We equip and maintain brachytherapy rooms in hospital radiotherapy departments.
We need a mobile high-dose-rate afterloader: a cart that keeps one radioactive source in a shielded safe and sends it on a cable through guide tubes to the patient.

1. We need 60 machines a year. Parts and assembly should stay under 30,000 euros each, and tooling for the whole machine under 15,000 euros.
2. It has 24 channels. The source is 370 GBq of iridium-192 in a capsule 0.9 x 4.5 mm, on a plain-tailed steel cable 0.9 mm thick and 2,100 mm long.
3. The capsule must reach 1,300 mm past the ports, travel at 500 mm/s or more and stop within 1 mm of plan.
4. An inactive capsule on a like cable must try each path first.
5. Our guide tubes end in connectors with a 6.4 mm shank and two grooves, 26 and 29 mm behind the port face when seated. The rear groove is square. No treatment may start without a seated connector, and none may come out while the source is out.
6. If mains or control fails, the source must return by itself. As a last resort, staff must be able to bring it home by hand.
7. With the source home, leakage must meet IEC 60601-2-17.
8. The ports' centre must go down to 1,000 mm above the floor or lower, rise 350 mm or more under power, and hold its height without power. Leave 25 mm for fingers between the moving body and the base (ISO 13854).
9. Limits, without tube holder and leads: 600 mm wide, 750 mm long with the brake on, 1,200 mm high when lowered, 150 kg.
10. One person pushes it between rooms. It must not tip on a 10 degree slope when lowered. A foot sets the parking brake, and no push may release it.
11. Supply: 230 V, 50 Hz, 200 W.
12. An adjustable holder must carry 5 N of guide tubes.

**Design reasoning**

**One capsule, 24 ports**

The capsule has to go from a safe to any of 24 ports and 1,300 mm beyond. A drive for each channel would need 24 sources. Turning the port plate past a fixed outlet would drag every tube that is already in a patient. So the plate stands still, and an S-shaped tube turns behind it, leading from the axis to a port circle of 50 mm radius. Ports 14 degrees apart take 322 degrees, and the gap at the top takes a lock pin. A NEMA 17 stepper holds 0.26 N m, or 1.3 N m through its 16 to 80 belt, and I count on half of that at speed. Bringing the selector, about 0.001 kg m², up to 240 degrees/s in 0.1 s takes only 0.04 N m.

The connectors settle what lies behind the plate. It is 25 mm thick, so spring fingers directly behind it meet the first groove. A blade on the turning disc enters the square groove of the chosen connector, and a sensor on the disc looks for its nose.

From the middle of the safe the way out is 254 mm to the face, 19 mm for the bends and 1,300 mm beyond: 1,573 mm. A storage tube that long would have to be coiled, with friction and lost motion. I use a reel instead. Its groove holds 6.65 turns of 280 mm, or 1,861 mm, so one wrap stays on at full reach. The reel screws along its arbor by one groove a turn, and the cable always leaves on the same line.

A reel can't push a cable, so a 64 mm roller with a polyurethane tread does. Its stepper gives about 0.5 N m at speed, or 0.5/0.032 = 15.6 N. A spring motor on the reel takes 0.15/0.0446 = 3.4 N of that to keep the cable taut, which leaves 12 N for friction in tubes and reel. A separate hardened roller measures the travel, because the tread can slip. It rolls off 97.7 mm a turn against 1,000 encoder lines, so one line is 0.1 mm. A light barrier ahead of the safe gives both capsules their zero. The inactive cable has the same drive, turned half round, and joins the source's way from the side.

**Bringing it home**

The retraction must not depend on the drive roller's motor or tread. A small DC motor turns the source's reel through a 16 to 120 belt: 0.06 x 7.5/0.0446 = 10 N, plus the spring's 3.4 N. Two 12 V batteries feed it through their own fuse and cable. A watchdog and a second timer can each drop a safety relay, and either relay starts the retraction. Beyond that there is a hand crank with a one-way clutch, which turns only inward.

**The safe decides the layout**

Lead with the same mass per area would need walls 1.6 times as thick. The safe would then weigh about 2.5 times as much, over 80 kg, and break the 150 kg limit. Tungsten heavy alloy in a ring of 140 x 120 mm with a split core weighs 33.4 kg and leaves about 60 mm of metal at the sides. The source parks on the crest of a curved channel, out of line with both mouths, and the core's halves interlock along the channels so that no straight seam leads out.

If the lift's rails stood beside the safe, they would have to reach above 1,300 mm, and the lowered body would miss 1,200 mm. So the safe rides above the column, and a long carriage reaches down in front of it to four rail blocks. The safe's centre is only 25 mm behind the lift screw. The price is a long lever: a 300 N push at the handles, 742 mm above the lower blocks, puts 300 x 742/150 = 1,480 N on the upper pair. Each block is rated at 17.8 kN.

I estimate the lifted part at 75 kg, or 736 N. A belt or ball screw would run back under it, unless a brake or the gear held it. A Tr16 x 4 screw should hold by itself: its lead angle is 5.2 degrees against a friction angle near 8.8, though good grease can bring that down to about 6. It needs 736 x 7 mm x tan 14° = 1.3 N m, and the worm gear motor gives 3 N m. At 225 rpm it lifts 15 mm/s.

**Base and tube holder**

Two 160 mm wheels at the rear and two castors in front carry a welded chassis. The pedal turns two cams past centre, and they press pivoted shoes into the tyres. The shoes' pivots take the tyres' drag, so a push can't turn the cams back.

The tube holder has two arms of 367 mm with ball ends. One knob draws two cones together, which clamp the elbow and push rods onto both balls. At full stretch 5 N at the wrist makes 3.7 N m at the shoulder, and the hoop's reach and the arms' own weight add to that.

**Making 60 a year**

The tooling limit rules out injection moulds. Chassis, column and carriage are laser-cut steel and sawn tube. Shell, hood and rear housing are folded sheet, so they have straight bends. Only the head cover, with its crowned top and rounded edges, can't be folded. It is pressure formed in ABS, which takes one simple tool and asks for draft. Round pieces are turned, and the plates that carry bearings or pilots are milled where it matters. Motors, encoders, rails, screw, belts and supply are bought, and a tungsten works makes the safe to my drawing.

Four 5 mm cables run to the head as a flat band that rolls between two ducts at 43.5 mm radius, 8.7 times their thickness.

Assembly goes upward: chassis and brake, column and lift, electrics, carriage, hood and sleeve. The safe follows with both drives on its cradle plate, then the indexer, covers, handles and tube holder. Licensed staff load the live source last, though the program's list threads it in before the covers. For a change of source the rear door comes off without any lead on it, the cable runs out until the reel is empty, and one screw frees its tail.

**Against the brief**

- Price and tooling: not costed; parts, assembly and tools must be priced before release. Folded sheet, one forming tool and bought drives serve them.
- Channels: met, 24.
- Reach: met, 1,300 mm with one wrap left. Speed: 600 mm/s by design, to be tested in the tightest applicator. Stopping within 1 mm: to be tested.
- Trial run: provided by the second cable; the control must insist on it.
- Connectors: sensor and blade are provided; the latch's force and life are to be tested.
- Return without mains: provided and to be tested with free rollers, but missed with a seized drive roller. The cable then slips only at 21 to 28 N, more than the motor and spring pull together, and staff must use the crank. That takes up to 28 x 0.0446/0.05 = 25 N at its handle, plus friction, and is to be tested. Until then the patient is irradiated, so before release a stronger retraction motor must be fitted, to drag the cable through: over (28 - 3.4) x 0.0446/7.5 = 0.15 N m, plus friction in tubes and reel. The model doesn't have it, as the slip must be measured before the motor is chosen. The motor will draw more from the batteries, and its belt, fuse and cable must be sized for that pull.
- Leakage: probably missed toward the mouths, where I estimate the thinnest path at 23 mm of tungsten. About 11 mm takes away nine tenths, so of the bare source's 41 mGy/h at 1 m some 0.3 mGy/h gets through in a narrow beam, far too much for a parked source. The channel's hump, now 6 mm, must grow, or the core must. The new shield is to be tested, and a qualified physicist must verify it.
- Height: met. The selector's axis goes from 904 to 1,304 mm, less 1 mm at each end where the switches trip; the plate's centre is 10 mm higher. Holding without power rests on friction in screw and worm gear, and is to be tested with fresh grease and on rough floors. If it creeps, the motor needs a brake.
- Finger room: just missed as drawn. With the carriage on its buffer the shell is 26 mm above the deck, but only 24.8 mm above the sleeve's rear foot, which lies 1.2 mm thick on the deck, against 25. The lower buffer and switch must be raised by that 0.2 mm, plus the tolerances of welded column and folded hood and the buffer's squash. The shell has no safety edge, but the lift runs at only 15 mm/s and stops when its button is let go. The bare shell would leave 11 mm beside the sleeve and 8 mm behind it, enough for a finger. Solid ABS strips, glued inside the shell's foot, narrow both gaps to 4 mm, which keeps fingers out and clears the sleeve's screw heads.
- Size: met. It is 531 mm over the axle bolts, about 672 mm with the pedal down, and 1,072 mm high.
- Mass: met, 130 kg by estimate.
- Pushing by one person: to be tested.
- Slope: I put the centre of mass 0.6 m up and 0.17 m ahead of the rear wheels, which tips at about 16 degrees. To be tested.
- Brake: pedal and shoes are provided; holding force to be tested.
- Supply: met, 230 V and 50 Hz. At its full output of 200 W and about 90% efficiency the power supply would draw 200/0.9 = 222 W, a miss, so its current limit is set to 5.7 A. At 27.6 V that is 157 W, which draws 157/0.8 = 196 W even at 80%. The draw from the mains is to be tested, and so is the lift's start under that limit. The lift, 120 W, runs only with the source parked.
- Tube holder: grip under 5 N to be tested.

design.py (build123d, millimetres) builds the pieces and their assembly, and ends with product, the parts list, where each made piece names the folder of its shop programs. Its other words: bodies: what moves as one, the first standing still; joins: how the copies of a body hold; joints: a tree, each at 0 in the pose drawn; stops: copies that meet at the end of a range; loops: pins that close a linkage; couples: gears, screws, belts and cables; followers: pushed along until they touch; rolls: how it runs on the floor; springs: their two ends; cables: drawn only; order: each copy with the way it comes from, and how far; show: about six seconds of the product at work; along: threaded on before the wire is fixed; carries: the load of its use; yearly: how many are made in a year; spec: the ratings, loads, sizes and flows of such a product; drives: what moves each axis; tools: tool points with their payload; unit: two parts of one bought reducer or screw. Part 1 of 6:

FILE: design.py
"""Mobile brachytherapy afterloader with 24 channels: trolley, lift, safe, two cable drives, indexer and tube stand."""

import functools
import math
from typing import NamedTuple

from build123d import *


# ---------------------------------------------------------------- standard sizes
PITCH = {3: 0.5, 4: 0.7, 5: 0.8, 6: 1, 8: 1.25, 10: 1.5, 12: 1.75}
CLEAR = {3: 3.4, 4: 4.5, 5: 5.5, 6: 6.6, 8: 9, 10: 11, 12: 12.5}
HEAD_D = {3: 5.5, 4: 7, 5: 8.5, 6: 10, 8: 13}  # ISO 4762
HEX_KEY = {3: 2.5, 4: 3, 5: 4, 6: 5, 8: 6}
HEX_AF = {3: 5.5, 4: 7, 5: 8, 8: 13, 10: 16, 12: 18}
CLINCH = {4: (5.4, 7.9, 2), 5: (6.4, 8.7, 2), 6: (8.7, 11, 4)}  # shank, body and height of a clinch nut
SINK = 2.24  # ISO 10642 head, in diameters
SEAT_TIGHT, DOWEL_PLAY = 0.01, 0.03  # M7 seat of a bearing; the hole that slides on a dowel
POINT = math.tan(math.radians(31))  # length of a twist drill's point, in radii
EDGE_BREAK, BEND_RELIEF = 0.3, 0.5  # on the cut edges of sheet that a hand meets; how far a corner's notch reaches past its bend
NEMA17_PILOT, NEMA17_PITCH = 22, 31
NEMA23_PILOT, NEMA23_PITCH = 38.1, 47.14

# ---------------------------------------------------------------- trolley
HOOD_W, HOOD_T, DECK_Z, HOOD_REAR, RIDGE_Y = 462, 1.5, 238, 285, -88
HOOD_ROOM = 3.5  # all round, between the welded hood and the welded chassis and column
CHASSIS_Z, CHASSIS_T = 100, 8
CHASSIS_W = HOOD_W - 2 * (HOOD_T + HOOD_ROOM + CHASSIS_T)
CHASSIS_FRONT, CHASSIS_REAR = -229, 279
FLOOR_Z = CHASSIS_Z + CHASSIS_T
SIDE_X = CHASSIS_W / 2 + CHASSIS_T
SIDE_LOW, SIDE_HIGH = 92, 130
WHEEL_D, WHEEL_W, WHEEL_Y, WHEEL_GAP, WHEEL_COLLAR = 160, 22, 196, 9, 26
CASTOR_X, CASTOR_Y, CASTOR_D, CASTOR_W, CASTOR_TRAIL = 180, -205, 75, 22, 26
CASTOR_TURNS = (-20, 25)  # the way that each wheel trails, from +x
BRAKE_Y, BRAKE_Z, BRAKE_D, BRAKE_EAR, BRAKE_SWING, CROSS_PIN = 301, 37, 12, 13, 65, 4
SHOE, SHOE_TOP, SHOE_PIVOT, SHOE_PIN = (29, 12, 60), 7, (284.5, 75), (8, 30)  # applied, it stands 2.5 deep in the tyre
CAM_HUB, CAM_NOSE, CAM_THROW, CAM_T, CAM_GAP = 12, 8, 16, 20, 1
CAM_AT, CAM_PAST = 216, 6  # the nose's angle when released; applied, it ends so far past centre
BRAKE_LEVER_AT, BRAKE_LEVER_L, BRAKE_LEVER_W, PEDAL = 75, 90, 20, (20, 50)  # released, it stands up behind the hood; a foot treads it down
DETENT_R, DETENT_AT, DETENT_GAP, DETENT_SINK = 14, 135, 0.4, 4.1  # a ball plunger keeps the pedal up
PLUNGER_D, PLUNGER_L, PLUNGER_BALL, PLUNGER_STROKE = 8, 18, 4.5, 1.5
BRAKE_STOP_R, BRAKE_STOP_AT, BRAKE_STOP_PIN, BRAKE_LOBE = 26, 110, (8, 20), 21
BRAKE_HALF = SIDE_X + CAM_GAP + CAM_T
CAM_X = (CAM_T / 2 - BRAKE_HALF, BRAKE_HALF - CAM_T / 2)
BRAKE_LEVER_X = 2 + CHASSIS_T / 2 - CHASSIS_W / 2  # on the left, away from the plugs
NOSE_TOP, NOSE_FOOT, LIP_Y, LIP_Z, LIP_W = (-270, 125), (-255, 86), -241, 63, 214
HOOD_PATH = [(LIP_Y, LIP_Z), (LIP_Y, NOSE_FOOT[1]), NOSE_FOOT, NOSE_TOP, (RIDGE_Y, DECK_Z), (HOOD_REAR, DECK_Z), (HOOD_REAR, CHASSIS_Z)]
HOOD_POSTS, HOOD_SCREW_HOLE = [(x, y) for x in (-204, 204) for y in (-60, 255)], 9  # the screws float by 2 each way
HOOD_WASHER = (5.3, 15, 2)  # DIN 7349, stiff enough to bridge that hole
HOOD_POST_D, HOOD_POST_L = 16, DECK_Z - HOOD_T - FLOOR_Z
HATCH_W, HATCH_OPENING, HATCH_SCREWS = 314, (290, 170), [(x, 72) for x in (-96, 96)]
LID, LID_Y, LID_OPENING, LID_PITCH = (360, 180), 170, (332, 140), (240, 160)  # over the fuses and terminals
BATTERY, BATTERY_Y, BATTERY_GAP = (151, 94, 65), -125, 6  # lying flat
BLADE_X, BLADE_Z, BLADE_NOTCH, RECEPTACLE_L = 60, (12, 53), 26, 18
BATTERY_CLAMP_T, BATTERY_LIP, BATTERY_SCREWS = 1.5, 10, [(0, -25), (0, 8)]
FUSE_HOLDER, FUSE_LUG, BATTERY_CLIP = (44, 14, 16), 2, (41, 45)
SUPPLY, SUPPLY_AT, SUPPLY_HOLES = (215, 115, 30), (-84, 215), (150, 50)
POWER_BOARD, POWER_BOARD_AT = (130, 90), (115, 150)
BOARD_T, BOARD_INSET, BOARD_RISE = 2, 4.5, 10
SOCKET_PANEL, SOCKET_PANEL_AT, SOCKET_PANEL_T = (140, 36, 66), (120, HOOD_REAR - HOOD_T - HOOD_ROOM), 2
SOCKET_PANEL_SCREWS, SOCKET_Z = [(-60, -24), (60, -24)], 36
INLET_X, INLET_CUT, CONSOLE_X, CONSOLE_HOLE = -22, (48, 28), 35, 20  # IEC 60320 C14 snap-in module
EARTH_SCREWS = [(45 + 18 * k, 226) for k in range(5)]  # one for each earth wire, on a land left bare of paint
HOOD_EARTH_AT, LID_EARTH_AT, PANEL_EARTH_AT = (35, 205), (60, 200), (-58, 50)  # studs, on bare lands too
TOOTHED_T, TAG_T = 0.5, 0.8

# ---------------------------------------------------------------- column and lift
LIFT_TRAVEL, LIFTED = 400, 6  # at its lowest the shell leaves 26 for fingers above the deck
FOOT, FOOT_Y, FOOT_T = (370, 130), 20, 10
FOOT_BOLTS = [(x, y) for x in (-150, 0, 150) for y in (-33, 70)]
POST_X, POST_W, POST_D, POST_WALL, POST_R, POST_STOCK = 150, 40, 50, 6, 8, 1.5
POST_Y, POST_BACK = POST_D / 2 - POST_STOCK, POST_D - POST_STOCK
POST_Z, BRIDGE_Z, BRIDGE_T, STEADY_T = FLOOR_Z + FOOT_T, 788, 8, 4
RAIL_Z, RAIL_L, RAIL_PITCH, RAIL_END, RAIL_SEAT = 130, 640, 60, 20, 9  # size 20 profile rail
RAIL_HOLES = list(range(RAIL_Z + RAIL_END, RAIL_Z + RAIL_L, RAIL_PITCH))
RAIL_BED, RAIL_BED_R = (-10, 11), 6  # milled into both posts after welding; each rail lies against its left shoulder
BLOCK_H, BLOCK_HOLES, BLOCK_Z = 30, (32, 36), (178, 328)
BLOCKS = [(x, z) for x in (-POST_X, POST_X) for z in BLOCK_Z]
SCREW_Y, SCREW_D, SCREW_LEAD, SCREW_FOOT = 5, 16, 4, 160
CROSS_Z, CROSS_T, CROSS_FRONT, CROSS_NOTCHES = 196, 10, -26, [(105, 25), (-108, 25)]
THRUST_D, THRUST_H, THRUST_SEAT, THRUST_PITCH = 60, 11, 6, 32  # for a 51101 bearing
THRUST_BORE, SCREW_CHAMFER = 27, 1  # the gear's hollow shaft guides the screw, so the housing washer has 0.5 all round
SCREW_SHOULDER = CROSS_Z + CROSS_T + THRUST_SEAT + 9
BUFFER_H, LOW_BUFFER, TOP_BUFFER = 15, (-80, -32), (-60, 12)
NUT_BRACKET_X, NUT_BRACKET_D, NUT_BRACKET_H = (-118, 32), 60, 30  # its long end trips the limit switches
NUT_Z = BRIDGE_Z - BUFFER_H - NUT_BRACKET_H - (LIFT_TRAVEL - LIFTED)
NUT_D, NUT_PITCH, NUT_FLANGE, NUT_BRACKET_SCREWS = 28, 27, 12, (-90, -30, 22)
NUT_BORE = NUT_D + 0.4
STEADY, STEADY_SCREWS = (80, 44), [(-28, 12), (28, 12)]
LIMIT_Z, LIMIT_Y, LIMIT_PITCH = (NUT_Z - LIFTED + 1, BRIDGE_Z - BUFFER_H - 1), 20, 18  # they trip 1 before the buffers
BAND_D, BAND_CABLES = 5, 4  # the harness is a flat band of chain-grade cables; it rolls between two ducts at 8.7 diameters
DUCT, DUCT_Y, DUCT_X = (40, 20, 3), 18, (POST_X - POST_W / 2, NUT_BRACKET_X[1])  # the first on the post, the second on the nut bracket
DUCT_Z, DUCT_SCREWS_Z = ((262, 700), (262, NUT_Z + NUT_BRACKET_H + 5)), ((310, 640), (NUT_Z + 8, NUT_Z + 22))
BAND_CLAMP, BAND_CLAMP_PITCH, DUCT_CLAMPS_Z = (33, 12, 7.6), 27, ((280, 465), (270,))
WEB_LANE, WEB_CLAMPS_Z = 105, (345, 520, 700)  # where the harness runs up the carriage
SLEEVE_W, SLEEVE_T, SLEEVE_FRONT, SLEEVE_TOP, SLEEVE_LAP = 394, 1.2, -56, 700, 28
SLEEVE_FOOT = 9  # it covers the hood's slot behind the column
SLEEVE_SCREWS_Z, SLEEVE_SCREW_Y = (275, 660), 35
CARRIAGE_W, CARRIAGE_T, CARRIAGE_BACK, CARRIAGE_TOP = 380, 4, 46, 1050
CARRIAGE_FOOT = POST_Z + BUFFER_H + LIFTED
WEB_BACK = -BLOCK_H
WEB_FRONT = WEB_BACK - CARRIAGE_T

# ---------------------------------------------------------------- covers and handles
SHELL_W, SHELL_D, SHELL_FOOT, SHELL_TOP, SHELL_T = 420, 120, 270, 1078, 2
HEAD_Z, SELECTOR_DROP = 920, 10
SOURCE_Z = HEAD_Z - SELECTOR_DROP
SHELL_WINDOW, REAR_WINDOW, REAR_LAP = (216, 176), (242, 212), 30
SHELL_SCREW_Y, SHELL_SCREWS_Z = 43, (300, 580, 860, 1030)
SHELL_STANDOFF, SHELL_FIXINGS = WEB_FRONT + SHELL_D / 2 - SHELL_T, [(x, y) for x in (-158, 158) for y in (-55, 55)]
GLIDE, GLIDE_X, GLIDE_Z, GLIDE_T = (30, 20), 90, 290, (1.5, 8)  # felt that steadies the shell on the sleeve, front and rear
FOOT_GAP, FOOT_STRIP_H, FOOT_STRIP_Z = 4, 8, SHELL_FOOT + 5  # strips inside the shell's foot keep fingers out of the gap round the sleeve
SIDE_STRIP_T, SIDE_STRIP_Y = (SHELL_W - SLEEVE_W) / 2 - SHELL_T - FOOT_GAP, (-55, 29, 53)
BACK_STRIP = (406, SHELL_D / 2 - SHELL_T - POST_BACK - SLEEVE_T - FOOT_GAP)
COVER_WALL, COVER_DEPTH, COVER_GAP = 3, 127, 0.5  # it hangs on its standoffs, just clear of the shell
COVER_ROOT, COVER_FACE = (174, 84, 101), (170, 79, 96)  # half width; half height at the sides and at the crown
COVER_BOSSES, COVER_STANDOFF, DRAFT = [(x, y) for x in (-75, 75) for y in (-81, 81)], 135, 1
BOSS_Z, BOSS_D, INSERT_HOLE = COVER_STANDOFF - SHELL_STANDOFF - SHELL_T - COVER_GAP, 14, (6, 10)
PAD_W, PAD_DEPTH, PAD_H = 174, 110, 6
WINDOW, WINDOW_AT, WINDOW_SEAT, LAMP = (90, 44, 3), 82, 103, (76, 30, 6)
REAR_HALF, REAR_TOP, REAR_DEPTH, REAR_SIDE, EAR_L = 125, 117, 250, 202, 26
REAR_EARS = [(x, y) for x in (-139, 139) for y in (-72, 74)]
DOOR_LIP, DOOR_LAP, DOOR_SCREWS, VENT = 22, 16, [(238, 75), (216, -77), (30, -77)], (170, 4)
PANEL, PANEL_AT, PANEL_PITCH = (220, 70, 3), 55, (204, 54)
PANEL_SOCKET, PANEL_SOCKET_X, PANEL_SOCKET_PITCH = (30, 10, 12), -62, 38  # on the cradle plate's edge, under the panel
PANEL_HOLE, STOP_X, KEY_X, BUTTONS_X, SIGNAL_X = 16, 72, 36, (-78, -50, -22), 6
HANDLE_D, HANDLE_WALL, HANDLE_X = 20, 3, 248
HANDLE_FRONT, HANDLE_STRAIGHT, HANDLE_R, HANDLE_ANGLES, STUB_L = -34, 94, 950, (8.5, 16.5), 27
BRACKET_Y, BRACKET_L, BRACKET_TOP, BRACKET_FOOT, BRACKET_TOE, BRACKET_TIP = 13, 86, 12, -15, -6, 3
BRACKET_ROOT = CARRIAGE_W / 2 - HANDLE_X
BRACKET_BOLTS, HANDLE_SCREWS, HANDLE_SEAT = (-22, 22), (-30, 30), 7.2
HEAD_BOARD, HEAD_BOARD_X, HEAD_BOARD_Z = (72, 210), 140, 935

# Where the leads plug into the boards
POWER_SOCKETS = {"supply": (-57, 24), "battery": (-57, -2), "lift": (0, 37), "console": (32, 38), "limits": (58, 14), "harness": (-22, -38),
                 "backup": (0, -39)}
DRIVER_SOCKETS = {"selector": (28, 88), "lock": (28, 74), "dummy": (28, 60), "source": (28, 42), "lamp": (28, 26), "stop": (28, -16), "park": (28, -38),
                  "retract": (28, -55), "buttons": (28, 12.5), "link": (-28, 68), "harness": (8, -94), "backup": (-17, -94)}
CONTROL_SOCKETS = {"panel": (-28, 78), "reader": (-28, 58), "source encoder": (-28, 44), "monitor": (-28, 30), "home": (-28, 14), "sensor": (-28, -14),
                   "dummy encoder": (-28, -30), "park": (-28, -50), "link": (28, 68)}
PLUG_H = 6

# ---------------------------------------------------------------- safe and source path
CABLE_D, CAPSULE_L, REACH = 0.9, 4.52, 1300
TUBE_D, TUBE_BORE, TUBE_LEAD, TUBE_STRAIGHT = 4, 1.4, 2.8, 8
CORE_TUBE_D, CORE_TUBE_LEAD = 2.5, 2.2  # thin, so that they take little tungsten away
SHIELD_D, SHIELD_L, SHIELD_SCREWS, SHIELD_EYE, SHIELD_THREAD = 140, 120, (-62, 62), 18, 13
CORE_D, CORE_STEP_D, CORE_PILOT, CORE_FLATS, CORE_RELIEF = 50, 60, 40, 36, 1.5
CORE_JOGGLE, CORE_RIB, CORE_PLAY = 4, 5, 0.1
CRADLE, CRADLE_T, TIE_PITCH, TIE_D = (200, 130), 8, (176, 90), 16
CRADLE_Y = WEB_BACK + SHIELD_L
PARK_Y = WEB_BACK + SHIELD_L / 2
CABLE_X, DUMMY_INLET, DUMMY_RUN = 14, 7, 21  # the source leaves the safe on the selector's axis, the dummy beside it
MAZE_HUMP, MAZE_R, MAZE_STRAIGHT = 6, 35, 5  # the source parks on the crest of a hump, out of line with both mouths
JUNCTION, JUNCTION_SOCKET, JUNCTION_THROAT, JUNCTION_WAY = (44, 40, 8), 8, 6, 1.5
SOURCE_WAY, SOURCE_WAY_Y = 2, 9  # wider from here on, so that a tail that is fed in from a port misses the fork's edge
JUNCTION_SCREW_X, JUNCTION_SCREWS_Y, JUNCTION_FIX, JUNCTION_PINS = 12, (12, 24), (18, 4), (18, 30)
SOCKET_PLAY, SOCKET_LEAD = 0.1, 1
SAFE_DOWEL, SAFE_DOWELS, SAFE_DOWEL_SEAT = (4, 28), [(-12, -4), (12, -4)], 10  # they find the core before the tubes find the junction
BARRIER_Y, BARRIER_D, BARRIER_L, BARRIER_THREAD = 4, 1, 14, 3  # the light barrier that both cables' tips are measured from
MONITOR_Z, MONITOR_PITCH, WIRE_HOLE, GROMMET = 838, 110, (0, 1005), (24, 30, 36)  # bore, groove, flange

# ---------------------------------------------------------------- indexer
FACE_Y, PLATE_D, PLATE_RIM, PLATE_T, SPIGOT_D = -224, 166, 16, 25, 156
PORTS, PORT_R, PORT_PITCH, PORT_D, PORT_SINK = 24, 50, 14, 6.5, 9.5
PORT_FIRST = 180 - PORT_PITCH * (PORTS - 1) / 2
PORT_ANGLES = [PORT_FIRST + PORT_PITCH * k for k in range(PORTS)]  # clockwise from the top
CAP_D, CAP_H = 31, 10
CAP_GAP, CAP_HUB, CAP_SHAFT, CAP_SET_Z, NUT_THREAD, NUT_SOCKET, FRONT_SEAT = 0.5, 12, 6, 3.3, 24, 14, 10
BEZEL_D, BEZEL_NOSE, BEZEL_SCREW_R = 184, 173, 88
BEZEL_L = -FACE_Y - PLATE_RIM - SHELL_D / 2 - COVER_GAP - COVER_DEPTH
HOUSING_D, HOUSING_BORE, HOUSING_SCREW_R, DIAGONALS = 168, 152, 80, (45, 135, 225, 315)
HOUSING_SCREWS_AT, RIM_SCREW = (25, 90, 155, 270), 5
HOUSING_DOWEL, HOUSING_DOWELS_AT, CLOCK_DOWEL, CLOCK_AT = (4, 16), (0, 180), (2.5, 10), (0, 80.5)
INDEXER_STANDOFF, BACK_T = 45, 8
BACK_Y = WEB_FRONT - INDEXER_STANDOFF
HOUSING_L = BACK_Y - BACK_T - FACE_Y - PLATE_RIM
LATCH_T, LATCH_R, LATCH_ROOT, LATCH_BORE, LATCH_SCREW_R = 1.5, 52, 24, 20, 17
FINGER_W, FINGER_OFF, FINGER_FILLETS = 1.6, 4, (0.4, 0.8)  # the second in degrees from a port
BACKING_D, BACKING_T, BACKING_RELIEF = 92, 2.5, 0.1
DISC_D, DISC_T, DISC_RING, DISC_HUB, DISC_HUB_L, DISC_GAP = 130, 12, 7.5, 30, 8, 5
SENSOR_R, SENSOR_D, SENSOR_L, SENSOR_LEAD_R = 46, 4, 22, 18.5  # its face looks outward at the nose of a seated connector
DISC_Y = FACE_Y + PLATE_T + DISC_GAP
BLADE_TIP, BLADE_W, BLADE_T, BLADE_RISE, BLADE_SCREWS = 52.4, 4, 1.2, 5, [(59.5, -8), (59.5, 8)]
SHAFT_D, SHAFT_SEAT, SHAFT_SLOT, SELECTOR_BEND, SELECTOR_RUN = 20, 12, (14, 72), 50, 15
SHAFT_END, SHAFT_SLOT_W, SHAFT_WAY = BACK_Y - 0.6, 5, 18
REAR_BEARING, FRONT_BEARING = (12, 21, 5), (8, 22, 7)  # 6801 and 608
REAR_SEAT_PLAY, REAR_FLOAT, REAR_SHOULDER, REAR_WAY = 0.01, 0.5, 14, 16  # the front bearing locates the shaft; the rear one slides in an H7 seat
REAR_SEAT_D, REAR_SEAT_L = REAR_BEARING[1] + REAR_SEAT_PLAY, REAR_BEARING[2] + REAR_FLOAT
LOCK_R, LOCK_D, LOCK_STROKE, LOCK_STANDOFF, LOCK_T, LOCK_POSTS = 59.5, 4, 6, 80, 3, [(-13, 71), (13, 71)]
PINION, PULLEY, BELT_PITCH, BELT_W, BELT_CENTRES, BELT_SLOT = 16, 80, 2, 6, 47.6, 3  # GT2; the motors slide in slots to tension it
PULLEY_SET_Z = 12.5
READER_POSTS, READER_RISE = [(36, -7), (36, 7)], 20

# ---------------------------------------------------------------- cable drive: x runs back along the cable, z outward
DRIVE_IN, DRIVE_T = 26, 8
DRIVE_OUT = DRIVE_IN + DRIVE_T
DRIVE_FRONT, DRIVE_END, DRIVE_HALF, DRIVE_SCREWS = CRADLE_Y + CRADLE_T, 278, 68, (-52, 52)
ROLLER_D, ROLLER_RIM, ROLLER_W = 64, 55, 8
ROLLER_AT = (178, ROLLER_D / 2 + 0.2)  # the cable is pressed 0.25 into the tread
MEASURE_AT, ENCODER_SCREW_R = (125, 16), 15
MEASURE_D = 2 * MEASURE_AT[1] - CABLE_D
COUNTER_D, COUNTER_GROOVE, COUNTER_GROOVE_R = 16, 0.2, 0.5  # the groove is shallow, so that the whole spring force goes through the cable
COUNTER_Y = COUNTER_GROOVE - CABLE_D / 2 - COUNTER_D / 2
LEVER_Y, LEVER_Z, LEVER_T, LEVER_ARM, LEVER_L, LEVER_H, LEVER_HEEL, LEVER_LIFT = -12, 18, 4, 20, 38, 10, 30, 3
LEVERS = [(MEASURE_AT[0] - LEVER_ARM, 1), (ROLLER_AT[0] + LEVER_ARM, -1)]  # pivot, and the way that the lever points
LEVER_SPACER = (6.2, 10, 3.5)  # it leaves the lever 0.6 of end play, so that the roller's groove finds the cable
SPRING_SEAT = 20
PINCH_SPRING = dict(wire=1, outer=6.6, active_coils=11, free_length=28, fitted_length=SPRING_SEAT)  # 69 N at the drive roller, which slips at 21 to 28 N
MEASURING_SPRING = dict(wire=0.6, outer=6.4, active_coils=11, free_length=28, fitted_length=SPRING_SEAT)  # 8 N at the measuring roller
SPRING_BLOCK, SPRING_BLOCK_Y, SPRING_BLOCK_PITCH = (54, 20, 12), -35, 42
SPRING_BLOCK_X = (MEASURE_AT[0] + ROLLER_AT[0]) / 2
GUIDE_POSTS, GUIDE_POST_D, GUIDE_POST_L, MEASURE_GAP, ROLLER_GAP = (148, 203), 10, 18, 8, 12
REEL_D, REEL_Z, REEL_GROOVE, REEL_LEAD, REEL_TURNS = 90, (12, 31), 1, 2, 6.65  # parked, it holds 1,860 of a cable 2,100 long
REEL_R = (REEL_D - CABLE_D) / 2
REEL_TAPER, REEL_TAPER_ANGLE = 1, 30  # the groove runs out in a flat cone at each end, so that its rib ends blunt
REEL_AT = (245, -REEL_R)
ANCHOR_D, ANCHOR_L, ANCHOR_SLANT, ANCHOR_SCREW, ANCHOR_THREAD = 2, 21, 35, 15, 9  # the hole for the cable's tail, and where its set screw crosses it
ANCHOR_MOUTH = (4.2, 3)  # it clears the ribs away, so that the set screw's thread starts under the groove
DOG_SCREW, DOG = (3, 6), (2, 1.5)  # ISO 4028
SHROUD_D, SHROUD_PLAY, SHROUD_Z, SHROUD_WINDOW, SHROUD_CUT = 96, 0.4, 10, 8, CABLE_X + TUBE_D / 2 + 0.5
REEL_HOUSING_D, REEL_FLOOR, REEL_OUT, REEL_SCREW_R, REEL_SCREWS_AT = 112, 33.5, 54, 52, (50, 170, 290)
ARBOR_D, ARBOR_BORE, ARBOR_Z, ARBOR_RELIEF, ARBOR_SET_AT, ARBOR_SET_R = 16, 10, (-2, 45), (13.2, 3.5), 20, 20
DRIVER, DRIVER_R, DRIVER_PIN, DRIVER_CROSS_PIN = (40, 20, 12), 22, (6, 40), 3
DRIVER_Z, DRIVER_PIN_SEAT = ARBOR_Z[0] - 0.5 - DRIVER[2], 8
PARK_R, PARK_PINS_AT, PARK_HEAD, PARK_STEM = 39, (240, 260), (8, 2), (5, 8)  # the first pin of the reel meets the housing's; each has its switch
PARK_SWITCH, PARK_SWITCH_PITCH, SERVICE_PIN = (5, 30), 0.5, 4.2  # a pin through the shroud holds the empty reel while the source is changed
SERVICE_RISE = REEL_LEAD / 4  # its hole lies in the middle of the groove, and cuts right through both ribs
CASSETTE_D, CASSETTE_H, CASSETTE_EARS, CASSETTE_HUB = 64, 14, 74, (18, 8)
RETRACT_PULLEY, RETRACT_CENTRES, RETRACT_PITCH = 120, 80, 25
RETRACT_AT = (REEL_AT[0], REEL_AT[1] + RETRACT_CENTRES)
STEPPER_SHAFT, ENCODER_SHAFT, REEL_BEARING = 8, 6, (8, 22, 7)  # 608
STEPPER_L, RETRACT_BELT_Z, TANG_END, TANG_W = 56, 92, 114, 3
CRANK_POST_R, CRANK_POSTS_AT, CRANK_STANDOFF, CRANK_BRACKET_T = 50, (90, 195, 345), 60, 4
CRANK_SEAT = REEL_OUT + CRANK_STANDOFF + CRANK_BRACKET_T
CRANK_FLANGE, CRANK_BOSS, CRANK_SCREW_R, CRANK_PUSH = (44, 8), 20, 17, 6
CRANK_R, CRANK_T, CRANK_W, CRANK_KNEE, CRANK_DROP = 50, 4, 28, 17, 14  # the arm is cranked inward, to leave a hand room at the rail
CLUTCH_D, CLUTCH_L, CLUTCH_Z, SPINDLE_D, SPINDLE_Z, SPINDLE_FLATS = 12, 22, CRANK_SEAT + 4, 8, TANG_END + 1, 6
CRANK_SPRING = dict(wire=1.2, outer=24, active_coils=3, free_length=40, fitted_length=26)
CRANK_ARM_Z = CRANK_SEAT + CRANK_FLANGE[1] + CRANK_SPRING["fitted_length"]
THRICE = (90, 210, 330)

# ---------------------------------------------------------------- stand for the guide tubes
SHOULDER_RISE, SHOULDER_OUT, STAND_LEAN, STAND_FOLD, STAND_L = 64, 26, 2.7, 2.4, 367
HUB_D, HUB_L, HUB_BORE, STAND_TUBE, STAND_BORE, STAND_OFF = 36, 24.5, 20, 10, 6, 10
CONE_TIP, CONE_ANGLE, CONE_PROUD, PUSH_ROD_D = (5.5, 4), 20, 3.5, 5.8
CLAMP_BEARING, CLAMP_SEAT, WAVE_GAP = (8, 16, 5), 4.5, 0.7
BALL_D, NECK_D, STUD_L, SOCKET_D, SOCKET_FOOT, SOCKET_TOP = 16, 7, 34, 22, -9, 30
PLUG_THREAD, PLUG_FOOT, PLUG_TOP = 18, 21, 36
CUP_Z, KEEPER_Z, KEEPER_FLAT, KEEPER_END = (5, PLUG_FOOT - WAVE_GAP), 19.5, 0.5, 17
HOOP_BLOCK, HOOP_BLOCK_DROP, HOOP_HOLE = (25, 25, 32), 22, 22
HOOP_D, HOOP_R, HOOP_TILT = 6, 20, 37
HOOP_START, HOOP_LEFT, HOOP_SPLAY, HOOP_DROP, HOOP_W, HOOP_END = 23, -38, 17, 108, 174, 88


# ================================================================ features
UP, DOWN, FORE, AFT, RIGHT, LEFT = (0, 0, 1), (0, 0, -1), (0, -1, 0), (0, 1, 0), (1, 0, 0), (-1, 0, 0)
ON_BASE = (Align.CENTER, Align.CENTER, Align.MIN)


class Drilled(NamedTuple):
    """A hole: where it starts, its way, finished diameter and depth; thread pitch, countersink and whether it is reamed."""

    at: tuple
    along: tuple
    d: float
    depth: float
    blind: bool = False
    pitch: float = 0
    sink: float = 0
    reamed: bool = False


def tapped(at, along, d, depth, blind=False):
    return Drilled(at, along, d, depth, blind, PITCH[d])


def dowelled(at, along, d, depth):
    """A blind reamed hole that takes a dowel so deep."""
    return Drilled(at, along, d, depth + 1.5, blind=True, reamed=True)


def sin(degrees):
    return math.sin(math.radians(degrees))


def cos(degrees):
    return math.cos(math.radians(degrees))


def tan(degrees):
    return math.tan(math.radians(degrees))


def polar(r, degrees, centre=(0, 0)):
    return centre[0] + r * cos(degrees), centre[1] + r * sin(degrees)


def place(frame, *at):
    return [round(v, 3) for v in (frame * Pos(*at)).position]


def heading(frame, way):
    return [round(v, 6) for v in (frame * Pos(*way)).position - frame.position]


def corners(width, height, centre=(0, 0)):
    return [(centre[0] + i * width / 2, centre[1] + j * height / 2) for i in (-1, 1) for j in (-1, 1)]


def board_holes(size, centre=(0, 0)):
    """At the corners, and half way along a long board."""
    width, height = (v - 2 * BOARD_INSET for v in size)
    return corners(width, height, centre) + [(x, centre[1]) for x in span(width, centre[0]) if height > 150]


def drill(holes):
    """Cuts holes in the part being built. Threads stand at their major diameter; the tap drill runs three pitches further."""
    for hole in holes:
        r, core = hole.d / 2, (hole.d - hole.pitch) / 2
        mouth = [(hole.sink / 2, -1), (hole.sink / 2, 0), (r, hole.sink / 2 - r)] if hole.sink else [(r, -1)]
        end = hole.depth + 3 * hole.pitch
        run_out = [(core, hole.depth), (core, end)] if hole.pitch else []
        floor = [*run_out, (0, end + core * POINT)] if hole.blind else [(0, hole.depth)]
        turn([(0, -1), *mouth, (r, hole.depth), *floor], Plane(hole.at, z_dir=hole.along), Mode.SUBTRACT)


def turn(profile, plane=Plane.XY, mode=Mode.ADD):
    """Revolves an outline of (radius, height) about the plane's normal; a corner with a third number is reached by an arc of that radius, hollow if negative."""
    with BuildSketch(plane * Plane.XZ.location) as half:
        with BuildLine():
            for a, b in zip(profile, [*profile[1:], profile[0]]):
                RadiusArc(a[:2], b[:2], -b[2]) if len(b) > 2 else Line(a[:2], b[:2])
        make_face()
    revolve(half.sketch, Axis(plane.origin, plane.z_dir), mode=mode)


def rod(d, z0, z1, at=(0, 0), mode=Mode.ADD):
    with Locations((*at, min(z0, z1))):
        Cylinder(d / 2, abs(z1 - z0), align=ON_BASE, mode=mode)


def bore(d, z0, z1, at=(0, 0)):
    rod(d, z0, z1, at, Mode.SUBTRACT)


def slab(xs, ys, zs, mode=Mode.ADD):
    with Locations((min(xs), min(ys), min(zs))):
        Box(*(abs(b - a) for a, b in (xs, ys, zs)), align=Align.MIN, mode=mode)


def span(size, middle=0):
    return middle - size / 2, middle + size / 2


def hexagon(across, z0, z1, mode=Mode.ADD):
    with BuildSketch(Plane.XY.offset(z0)) as flats:
        RegularPolygon(across / 2, 6, major_radius=False)
    extrude(flats.sketch, z1 - z0, mode=mode)


def circles(points, d):
    """Round holes in the sketch being drawn."""
    with Locations(*points):
        Circle(d / 2, mode=Mode.SUBTRACT)


def slots(points, width, angle=0):
    """Slots in the sketch being drawn, for tensioning a belt."""
    with Locations(*points):
        SlotCenterToCenter(BELT_SLOT, width, angle, mode=Mode.SUBTRACT)


def folded(plane, path, t, r):
    """Section of sheet that lies to the right of the path; where it turns right, its inner radius is r."""
    beside = shifted(path, -t)
    with BuildSketch(plane) as section:
        Polygon(*beside, *path[::-1], align=None)
        for before, corner, after, opposite in zip(path, path[1:], path[2:], beside[1:]):
            turns_left = (Vector(corner) - Vector(before)).cross(Vector(after) - Vector(corner)).Z > 0
            fillet(section.vertices().sort_by_distance(corner)[0], r + t)
            fillet(section.vertices().sort_by_distance(opposite)[0], r + 2 * t if turns_left else r)
    return section.sketch


def break_edges(sheet, size, holes=False):
    """Breaks the cut edges on both sides of the sheet being built; round holes only if asked, as clinch nuts and studs need them square."""
    beside = {}
    for face in sheet.faces():
        for edge in face.edges():
            beside.setdefault(edge, []).append(face)
    skin, cut = list(sheet.faces().sort_by(SortBy.AREA)[-2:]), []
    for face in skin:
        for edge in face.edges():
            other = next(f for f in beside[edge] if f != face)
            if face.normal_at(edge @ 0.5).dot(other.normal_at(edge @ 0.5)) < 0.999:
                cut.append(edge)
            elif other not in skin:
                skin.append(other)
    if size:
        chamfer([edge for edge in cut if holes or not edge.is_closed], size)


def shifted(path, by):
    """The path, moved to its left by a thickness."""
    normals = [Vector(a[1] - b[1], b[0] - a[0]).normalized() for a, b in zip(path, path[1:])]
    pairs = zip([normals[0], *normals], [*normals, normals[-1]])
    return [tuple(Vector(p) + (m + n) * (by / (1 + m.dot(n))))[:2] for p, (m, n) in zip(path, pairs)]


def s_bend(rise, r, straight):
    """Angle and length of two opposite bends, with a short straight between them, that step a tube aside."""
    angle = math.degrees(math.acos((2 * r - rise) / math.hypot(2 * r, straight)) - math.atan2(straight, 2 * r))
    return angle, 2 * r * sin(angle) + straight * cos(angle)


def route(steps):
    """Centre line of a bent rod, from the origin along +x: a number is a straight, (angle, radius) a bend to the left."""
    at, heading = Vector(0, 0), Vector(1, 0)
    with BuildLine() as line:
        for step in steps:
            edge = JernArc(at, heading, step[1], step[0]) if isinstance(step, tuple) else Line(at, at + heading * step)
            at, heading = edge @ 1, edge % 1
    return line.wire()


def pipe(path, d, inside=0, mode=Mode.ADD):
    with BuildSketch(Plane(path @ 0, z_dir=path % 0)) as section:
        Circle(d / 2)
        if inside:
            Circle(inside / 2, mode=Mode.SUBTRACT)
    sweep(section.sketch, path, mode=mode)


def crowned(z, size, less=0):
    """Section of a head cover: straight sides, arched top and bottom."""
    half, side, crown = (v - less for v in size)
    with BuildSketch(Plane.XY.offset(z)) as section:
        with BuildLine():
            ThreePointArc((-half, side), (0, crown), (half, side))
            Line((half, side), (half, -side))
            ThreePointArc((half, -side), (0, -crown), (-half, -side))
            Line((-half, -side), (-half, side))
        make_face()
    return section.sketch


# ================================================================ trolley
CHASSIS_HOLES = [
    *[tapped((x, y, CHASSIS_T), DOWN, 8, CHASSIS_T) for x, y in FOOT_BOLTS],
    *[tapped((x, BATTERY_Y + y, CHASSIS_T), DOWN, 5, CHASSIS_T) for x, y in BATTERY_SCREWS],
    *[tapped((SOCKET_PANEL_AT[0] + x, SOCKET_PANEL_AT[1] + y, CHASSIS_T), DOWN, 5, CHASSIS_T) for x, y in SOCKET_PANEL_SCREWS],
    *[tapped((x, y, CHASSIS_T), DOWN, 3, CHASSIS_T) for x, y in board_holes(POWER_BOARD, POWER_BOARD_AT)],
    *[tapped((x, y, CHASSIS_T), DOWN, 4, CHASSIS_T) for x, y in EARTH_SCREWS],
    *[Drilled((x, y, CHASSIS_T), DOWN, HOOD_SCREW_HOLE, CHASSIS_T) for x, y in HOOD_POSTS],
    *[Drilled((x, y, CHASSIS_T), DOWN, CLEAR[4], CHASSIS_T) for x, y in corners(*SUPPLY_HOLES, SUPPLY_AT)],
]


def make_chassis_plate(edge_break=EDGE_BREAK):
    with BuildPart() as plate:
        with BuildSketch():
            with Locations((0, CHASSIS_FRONT)):
                Rectangle(CHASSIS_W, CHASSIS_REAR - CHASSIS_FRONT, align=(Align.CENTER, Align.MIN))
            circles([(-CASTOR_X, CASTOR_Y), (CASTOR_X, CASTOR_Y)], CLEAR[10])
            with Locations((-120, 120)), GridLocations(0, 16, 1, 3):
                SlotOverall(140, 8, mode=Mode.SUBTRACT)  # air inlet
        extrude(amount=CHASSIS_T)
        drill(CHASSIS_HOLES)
        break_edges(plate, edge_break, holes=True)
    return plate.part


BRAKE_STOP, DETENT = (polar(r, angle, (BRAKE_Y, BRAKE_Z)) for r, angle in ((BRAKE_STOP_R, BRAKE_STOP_AT), (DETENT_R, DETENT_AT)))
SIDE_PLATE_HOLES = [
    Drilled((BRAKE_Y, BRAKE_Z, CHASSIS_T), DOWN, BRAKE_D + 0.3, CHASSIS_T),
    Drilled((*BRAKE_STOP, CHASSIS_T), DOWN, BRAKE_STOP_PIN[0], CHASSIS_T, reamed=True),
    tapped((*SHOE_PIVOT, CHASSIS_T), DOWN, 6, CHASSIS_T),
    Drilled((*DETENT, CHASSIS_T), DOWN, 2.5, CHASSIS_T, sink=DETENT_SINK),
]


def make_side_plate(edge_break=EDGE_BREAK):
    ear = [polar(BRAKE_EAR, angle, (BRAKE_Y, BRAKE_Z)) for angle in (255, 315, 20)]
    with BuildPart() as plate:
        with BuildSketch():
            with BuildLine():
                Polyline(ear[2], (SHOE_PIVOT[0] + 13, SHOE_PIVOT[1] + 9), (CHASSIS_REAR, SIDE_LOW), (CHASSIS_REAR, SIDE_HIGH), (CHASSIS_FRONT, SIDE_HIGH),
                         (CHASSIS_FRONT, SIDE_LOW), (WHEEL_Y - 45, SIDE_LOW), (WHEEL_Y - 15, WHEEL_D / 2 - 23), ear[0])
                ThreePointArc(*ear)
            make_face()
            circles([(WHEEL_Y, WHEEL_D / 2)], CLEAR[12])
        extrude(amount=CHASSIS_T)
        drill(SIDE_PLATE_HOLES)
        break_edges(plate, edge_break)
    return plate.part


CROSS_PINS = [*[(x, 0) for x in CAM_X], (BRAKE_LEVER_X, BRAKE_LEVER_AT - CAM_AT)]  # place and angle on the shaft
BRAKE_SHAFT_HOLES = [Drilled((x, *polar(BRAKE_D / 2, angle)), (0, *polar(-1, angle)), CROSS_PIN, BRAKE_D, reamed=True) for x, angle in CROSS_PINS]


def make_brake_shaft():
    with BuildPart() as shaft:
        Cylinder(BRAKE_D / 2, 2 * BRAKE_HALF, rotation=(0, 90, 0))
        drill(BRAKE_SHAFT_HOLES)
    return shaft.part


BRAKE_CAM_HOLES = [
    Drilled((0, 0, CAM_T), DOWN, BRAKE_D + 0.1, CAM_T),
    Drilled((CAM_HUB, 0, CAM_T / 2), LEFT, CROSS_PIN, 2 * CAM_HUB + 1, reamed=True),
]


def make_brake_cam():
    """Its nose points along +y."""
    flank = math.degrees(math.asin((CAM_HUB - CAM_NOSE) / CAM_THROW))
    with BuildPart() as cam:
        with BuildSketch():
            with BuildLine():
                nose = CenterArc((0, CAM_THROW), CAM_NOSE, flank, 180 - 2 * flank)
                hub = ThreePointArc(polar(CAM_HUB, 180 - flank), (0, -CAM_HUB), polar(CAM_HUB, flank))
                Line(nose @ 1, hub @ 0)
                Line(hub @ 1, nose @ 0)
            make_face()
        extrude(amount=CAM_T)
        drill(BRAKE_CAM_HOLES)
    return cam.part


def shoe_tilt(cam):
    """The angle at which a shoe hangs on its cam's nose."""
    y, z, _ = Vector(polar(CAM_THROW, cam, (BRAKE_Y, BRAKE_Z))) - Vector(SHOE_PIVOT)
    return 90 + math.degrees(math.atan2(z, y) - math.asin((SHOE[1] / 2 + CAM_NOSE) / math.hypot(y, z)))


BRAKE_SHOE_HOLES = [Drilled((SHOE[0] / 2, 0, 0), LEFT, SHOE_PIN[0] + 0.1, SHOE[0])]


def make_brake_shoe():
    """It takes the tyre's drag to the chassis, so that no push on the trolley can turn the cam."""
    with BuildPart() as shoe:
        slab(span(SHOE[0]), span(SHOE[1]), (SHOE_TOP - SHOE[2], SHOE_TOP))
        drill(BRAKE_SHOE_HOLES)
    return shoe.part


BRAKE_LEVER_HOLES = [
    Drilled((0, 0, CHASSIS_T), DOWN, BRAKE_D + 0.1, CHASSIS_T),
    dowelled((BRAKE_EAR, 0, CHASSIS_T / 2), LEFT, CROSS_PIN, BRAKE_EAR + CAM_HUB),
    tapped((*polar(DETENT_R, 90 + DETENT_AT - BRAKE_LEVER_AT), CHASSIS_T), DOWN, PLUNGER_D, CHASSIS_T),
]


def make_brake_lever():
    """It points along +y."""
    play, released = 0.3, 90 + BRAKE_STOP_AT - BRAKE_LEVER_AT
    short = math.degrees(play / BRAKE_STOP_R)  # the slot's ends meet the stop pin at both ends of the swing
    track = Edge.make_circle(BRAKE_STOP_R, start_angle=released + short, end_angle=released + BRAKE_SWING - short)
    with BuildPart() as lever:
        with BuildSketch():
            Circle(BRAKE_EAR)
            Polygon((0, 0), (0, 2 * BRAKE_STOP_R), *[polar(BRAKE_STOP_R, released + k * BRAKE_SWING / 2) for k in (1, 2)], align=None)
            SlotArc(track, BRAKE_LOBE)
            SlotCenterPoint((0, BRAKE_LEVER_L / 2), (0, BRAKE_LEVER_L), BRAKE_LEVER_W)
            circles([(0, BRAKE_LEVER_L)], CLEAR[8])
            SlotArc(track, BRAKE_STOP_PIN[0] + 2 * play, mode=Mode.SUBTRACT)
        extrude(amount=CHASSIS_T)
        drill(BRAKE_LEVER_HOLES)
    return lever.part


def spacer_profile(d, length):
    return [(0, 0), (d / 2 - 0.5, 0), (d / 2, 0.5), (d / 2, length - 0.5), (d / 2 - 0.5, length), (0, length)]


PEDAL_PROFILE, PEDAL_HOLE = spacer_profile(*PEDAL), tapped((0, 0, 0), UP, 8, 20, blind=True)


def make_brake_pedal():
    with BuildPart() as pedal:
        turn(PEDAL_PROFILE)
        drill([PEDAL_HOLE])
    return pedal.part


SLOPE = Plane((Vector(0, *NOSE_TOP) + Vector(0, RIDGE_Y, DECK_Z)) / 2, RIGHT, (0, NOSE_TOP[1] - DECK_Z, RIDGE_Y - NOSE_TOP[0]))
LID_SCREWS = corners(*LID_PITCH, (0, LID_Y))


def make_hood(edge_break=EDGE_BREAK):
    inner = HOOD_W - 2 * HOOD_T
    with BuildPart() as hood:
        extrude(folded(Plane.YZ, HOOD_PATH, HOOD_T, HOOD_T), inner / 2, both=True)
        nose = Plane((0, *NOSE_FOOT), RIGHT, (0, NOSE_TOP[0] - NOSE_FOOT[0], NOSE_TOP[1] - NOSE_FOOT[1])).offset(2.1)
        with BuildSketch(nose):  # the lip stops short of the castors
            with Locations((-inner / 2, 0), (inner / 2, 0)):
                Rectangle(inner - LIP_W, 8)
        extrude(amount=-10, mode=Mode.SUBTRACT)
        for side in (-1, 1):
            slab((side * LIP_W / 2, side * inner / 2), (NOSE_FOOT[0] + 1.5, LIP_Y + HOOD_T), (LIP_Z, NOSE_FOOT[1] + 3), Mode.SUBTRACT)
        with BuildSketch(SLOPE):
            RectangleRounded(*HATCH_OPENING, 10)  # for changing the batteries
        extrude(amount=-HOOD_T, mode=Mode.SUBTRACT)
        with BuildSketch(Plane.XY.offset(DECK_Z)):
            with Locations((0, POST_BACK + HOOD_ROOM)):
                RectangleRounded(CARRIAGE_W + 2 * HOOD_ROOM, 96, 3, align=(Align.CENTER, Align.MAX))  # column and carriage pass here
            with Locations(*HOOD_POSTS):
                Circle(2.5)
            with Locations((0, LID_Y)):
                RectangleRounded(*LID_OPENING, 10)
            with Locations(*LID_SCREWS):
                Circle(CLINCH[4][0] / 2)
        extrude(amount=-HOOD_T, mode=Mode.SUBTRACT)
        with BuildSketch(Plane.XZ.offset(-HOOD_REAR)):
            with Locations((SOCKET_PANEL_AT[0], CHASSIS_Z)):
                RectangleRounded(SOCKET_PANEL[0] - 10, 2 * (SOCKET_PANEL[2] + 3), 5)
            with Locations((SUPPLY_AT[0], 190)), GridLocations(16, 0, 12, 1):
                SlotOverall(44, 5, rotation=90)  # vents
            with Locations(HOOD_EARTH_AT):
                Circle(2)
        extrude(amount=HOOD_T, mode=Mode.SUBTRACT)
        drill([Drilled((x, LIP_Y, z), AFT, CLINCH[6][0], HOOD_T) for x, z in HATCH_SCREWS])
        break_edges(hood, edge_break)
    return hood.part


def make_hood_cheek(edge_break=EDGE_BREAK):
    with BuildPart() as cheek:
        with BuildSketch() as outline:
            Polygon(*reversed([*HOOD_PATH[2:-1], (HOOD_REAR, NOSE_FOOT[1])]), align=None)
            fillet(outline.vertices(), 2 * HOOD_T)
            circles([(WHEEL_Y, WHEEL_D / 2)], WHEEL_COLLAR + 2 * HOOD_ROOM)
        extrude(amount=HOOD_T)
        break_edges(cheek, edge_break)
    return cheek.part


def make_deck_lid(edge_break=EDGE_BREAK):
    with BuildPart() as lid:
        with BuildSketch():
            with Locations((0, LID_Y)):
                RectangleRounded(*LID, 12)
            circles(LID_SCREWS, CLEAR[4] + 0.5)
            circles([LID_EARTH_AT], 4)
        extrude(amount=HOOD_T)
        break_edges(lid, edge_break)
    return lid.part


HOOD_POST_PROFILE = spacer_profile(HOOD_POST_D, HOOD_POST_L)
HOOD_POST_HOLES = [tapped((0, 0, HOOD_POST_L), DOWN, 5, 13, blind=True), tapped((0, 0, 0), UP, 5, 13, blind=True)]


def make_hood_post():
    with BuildPart() as post:
        turn(HOOD_POST_PROFILE)
        drill(HOOD_POST_HOLES)
    return post.part


def make_hatch(edge_break=EDGE_BREAK):
    top = tuple(Vector(RIDGE_Y, DECK_Z) + (Vector(NOSE_TOP) - Vector(RIDGE_Y, DECK_Z)).normalized() * 2)[:2]
    with BuildPart() as hatch:
        extrude(folded(Plane.YZ, shifted([*HOOD_PATH[:4], top], HOOD_T), HOOD_T, 2 * HOOD_T), HATCH_W / 2, both=True)
        for side in (-1, 1):
            slab((side * LIP_W / 2, side * HATCH_W / 2), (LIP_Y - 4 * HOOD_T - 0.5, LIP_Y), (LIP_Z, NOSE_FOOT[1]), Mode.SUBTRACT)
        drill([Drilled((x, LIP_Y, z), FORE, CLEAR[6], HOOD_T) for x, z in HATCH_SCREWS])
        break_edges(hatch, edge_break)
    return hatch.part


BATTERY_X = span(BATTERY[0] + BATTERY_GAP)


def make_battery_clamp():
    t, lip = BATTERY_CLAMP_T, BATTERY_CLAMP_T - BATTERY_LIP
    x, y = (size / 2 + t + 0.5 for size in (2 * BATTERY[0] + BATTERY_GAP, BATTERY[1]))
    with BuildPart() as clamp:
        extrude(folded(Plane.YZ, [(-y, lip), (-y, t), (y, t), (y, lip)], t, t), x - 5, both=True)
        extrude(folded(Plane.XZ, [(-x, lip), (-x, t), (x, t), (x, lip)], t, t), y - 5, both=True)
        for middle in BATTERY_X:  # the lip keeps clear of the terminals
            slab(span(BLADE_NOTCH, middle + BLADE_X + 1), (y - 4, y), (lip, t), Mode.SUBTRACT)
        for at in BATTERY_SCREWS:
            bore(CLEAR[5], 0, t, at)
    return clamp.part

def make_socket_panel():
    width, foot, height = SOCKET_PANEL
    with BuildPart() as panel:
        extrude(folded(Plane.YZ, [(0, height), (0, 0), (-foot, 0)], SOCKET_PANEL_T, SOCKET_PANEL_T), width / 2, both=True)
        with BuildSketch(Plane.XZ):
            with Locations((INLET_X, SOCKET_Z)):
                Rectangle(*INLET_CUT)
            with Locations((CONSOLE_X, SOCKET_Z)):
                Circle(CONSOLE_HOLE / 2 + 0.2)
            with Locations(PANEL_EARTH_AT):
                Circle(2)
        extrude(amount=SOCKET_PANEL_T, mode=Mode.SUBTRACT)
        for at in SOCKET_PANEL_SCREWS:
            bore(CLEAR[5], 0, SOCKET_PANEL_T, at)
    return panel.part


def bare_board(size, pegs=()):
    with BuildPart() as board:
        with BuildSketch():
            Rectangle(*size)
            circles([*board_holes(size), *pegs], 3.2)
        extrude(amount=BOARD_T)
    return board.part


def make_power_board():
    return bare_board(POWER_BOARD)


def make_driver_board():
    x, y = DRIVER_SOCKETS["harness"]
    return bare_board(HEAD_BOARD, [(peg, y - 5.8) for peg in span(16.7, x)])  # pegs of the harness socket


def make_control_board():
    return bare_board(HEAD_BOARD)


# ================================================================ column and lift
COLUMN_FOOT_HOLES = [
    tapped((*LOW_BUFFER, FOOT_T), DOWN, 6, FOOT_T),
    tapped((BATTERY_CLIP[0] + 12, BATTERY_CLIP[1], FOOT_T), DOWN, 4, FOOT_T),
    *[Drilled((x, POST_Y, FOOT_T), DOWN, 6, FOOT_T) for x in (-POST_X, POST_X)],  # vents for the welded posts
]


def make_column_foot():
    with BuildPart() as foot:
        with BuildSketch():
            with Locations((0, FOOT_Y)):
                RectangleRounded(*FOOT, 8)
            circles(FOOT_BOLTS, CLEAR[8])
        extrude(amount=FOOT_T)
        drill(COLUMN_FOOT_HOLES)
    return foot.part


POST_L = BRIDGE_Z - POST_Z
RAIL_BED_Z = span(RAIL_L + 2 * RAIL_BED_R, RAIL_Z + RAIL_L / 2 - POST_Z)
RAIL_BED_HOLES = [tapped((0, -POST_Y, z - POST_Z), AFT, 5, POST_WALL - POST_STOCK) for z in RAIL_HOLES]
COLUMN_POST_HOLES = [
    *[tapped((0, POST_D / 2, z - POST_Z), FORE, 5, POST_WALL) for z in SLEEVE_SCREWS_Z],
    *[tapped((POST_W / 2, LIMIT_Y - POST_Y, z - POST_Z), LEFT, 3, POST_WALL) for middle in LIMIT_Z for z in span(LIMIT_PITCH, middle)],
    *[tapped((-POST_W / 2, DUCT_Y - POST_Y, z - POST_Z), RIGHT, 4, POST_WALL) for z in DUCT_SCREWS_Z[0]],
]


def make_column_post():
    with BuildPart() as post:
        with BuildSketch():
            RectangleRounded(POST_W, POST_D, POST_R)
            offset(amount=-POST_WALL, mode=Mode.SUBTRACT)
        extrude(amount=POST_L)
        with BuildSketch(Plane.XZ.offset(POST_Y)):
            with Locations((RAIL_BED[0], RAIL_BED_Z[0])):
                RectangleRounded(RAIL_BED[1] - RAIL_BED[0], RAIL_BED_Z[1] - RAIL_BED_Z[0], RAIL_BED_R, align=Align.MIN)
        extrude(amount=POST_STOCK, mode=Mode.SUBTRACT)
        drill([*RAIL_BED_HOLES, *COLUMN_POST_HOLES])
    return post.part


THRUST_BOLTS = corners(THRUST_PITCH, THRUST_PITCH)
CROSS_PLATE_HOLES = [Drilled((x, y, CROSS_T), DOWN, CLEAR[5], CROSS_T) for x, y in THRUST_BOLTS]


def make_cross_plate():
    with BuildPart() as plate:
        with BuildSketch():
            with Locations((0, CROSS_FRONT - SCREW_Y)):
                Rectangle(2 * POST_X - POST_W, POST_BACK - POST_R - CROSS_FRONT, align=(Align.CENTER, Align.MIN))
            with Locations(*[(side * POST_X, -SCREW_Y - 1) for side in (-1, 1)]):
                Rectangle(50, 40, align=(Align.CENTER, Align.MAX), mode=Mode.SUBTRACT)  # the rail blocks pass here
            circles([(0, 0)], 24)
            with Locations(*[(x, y + 15 - SCREW_Y) for x, y in CROSS_NOTCHES]):
                SlotCenterToCenter(30, 18, rotation=90, mode=Mode.SUBTRACT)  # the leads are laid in from behind, with their plugs on
        extrude(amount=CROSS_T)
        drill(CROSS_PLATE_HOLES)
    return plate.part


BRIDGE_HOLES = [
    *[tapped((x, SCREW_Y + y, BRIDGE_T), DOWN, 5, BRIDGE_T) for x, y in STEADY_SCREWS],
    tapped((*TOP_BUFFER, BRIDGE_T), DOWN, 6, BRIDGE_T),
]


def make_bridge():
    with BuildPart() as bridge:
        with BuildSketch():
            with Locations((0, POST_Y - 1)):
                RectangleRounded(2 * POST_X + POST_W + 10, POST_D + 2, 4)
            with Locations((0, SCREW_Y - 10)):
                SlotCenterToCenter(20, SCREW_D + 8, rotation=90, mode=Mode.SUBTRACT)  # the screw comes in from the front
        extrude(amount=BRIDGE_T)
        drill(BRIDGE_HOLES)
    return bridge.part


STEADY_HOLES = [Drilled((0, 0, STEADY_T), DOWN, 12, STEADY_T, reamed=True)]


def make_steady():
    with BuildPart() as steady:
        with BuildSketch():
            with Locations((0, 8)):
                RectangleRounded(*STEADY, 6)
            circles(STEADY_SCREWS, CLEAR[5] + 0.5)
        extrude(amount=STEADY_T)
        drill(STEADY_HOLES)
    return steady.part


THRUST_PROFILE = [(7, 0), (THRUST_D / 2 - 0.5, 0), (THRUST_D / 2, 0.5), (THRUST_D / 2, THRUST_H - 0.5), (THRUST_D / 2 - 0.5, THRUST_H),
                  (THRUST_BORE / 2 + 0.5, THRUST_H), (THRUST_BORE / 2, THRUST_H - 0.5), (THRUST_BORE / 2, THRUST_SEAT), (7, THRUST_SEAT)]
THRUST_HOLES = [Drilled((x, y, THRUST_H), DOWN, CLEAR[5], THRUST_H) for x, y in THRUST_BOLTS]


def make_thrust_housing():
    with BuildPart() as housing:
        turn(THRUST_PROFILE)
        drill(THRUST_HOLES)
    return housing.part


NUT_BOLTS = corners(NUT_PITCH, NUT_PITCH)
NUT_BRACKET_Y = (WEB_BACK - SCREW_Y, WEB_BACK - SCREW_Y + NUT_BRACKET_D)
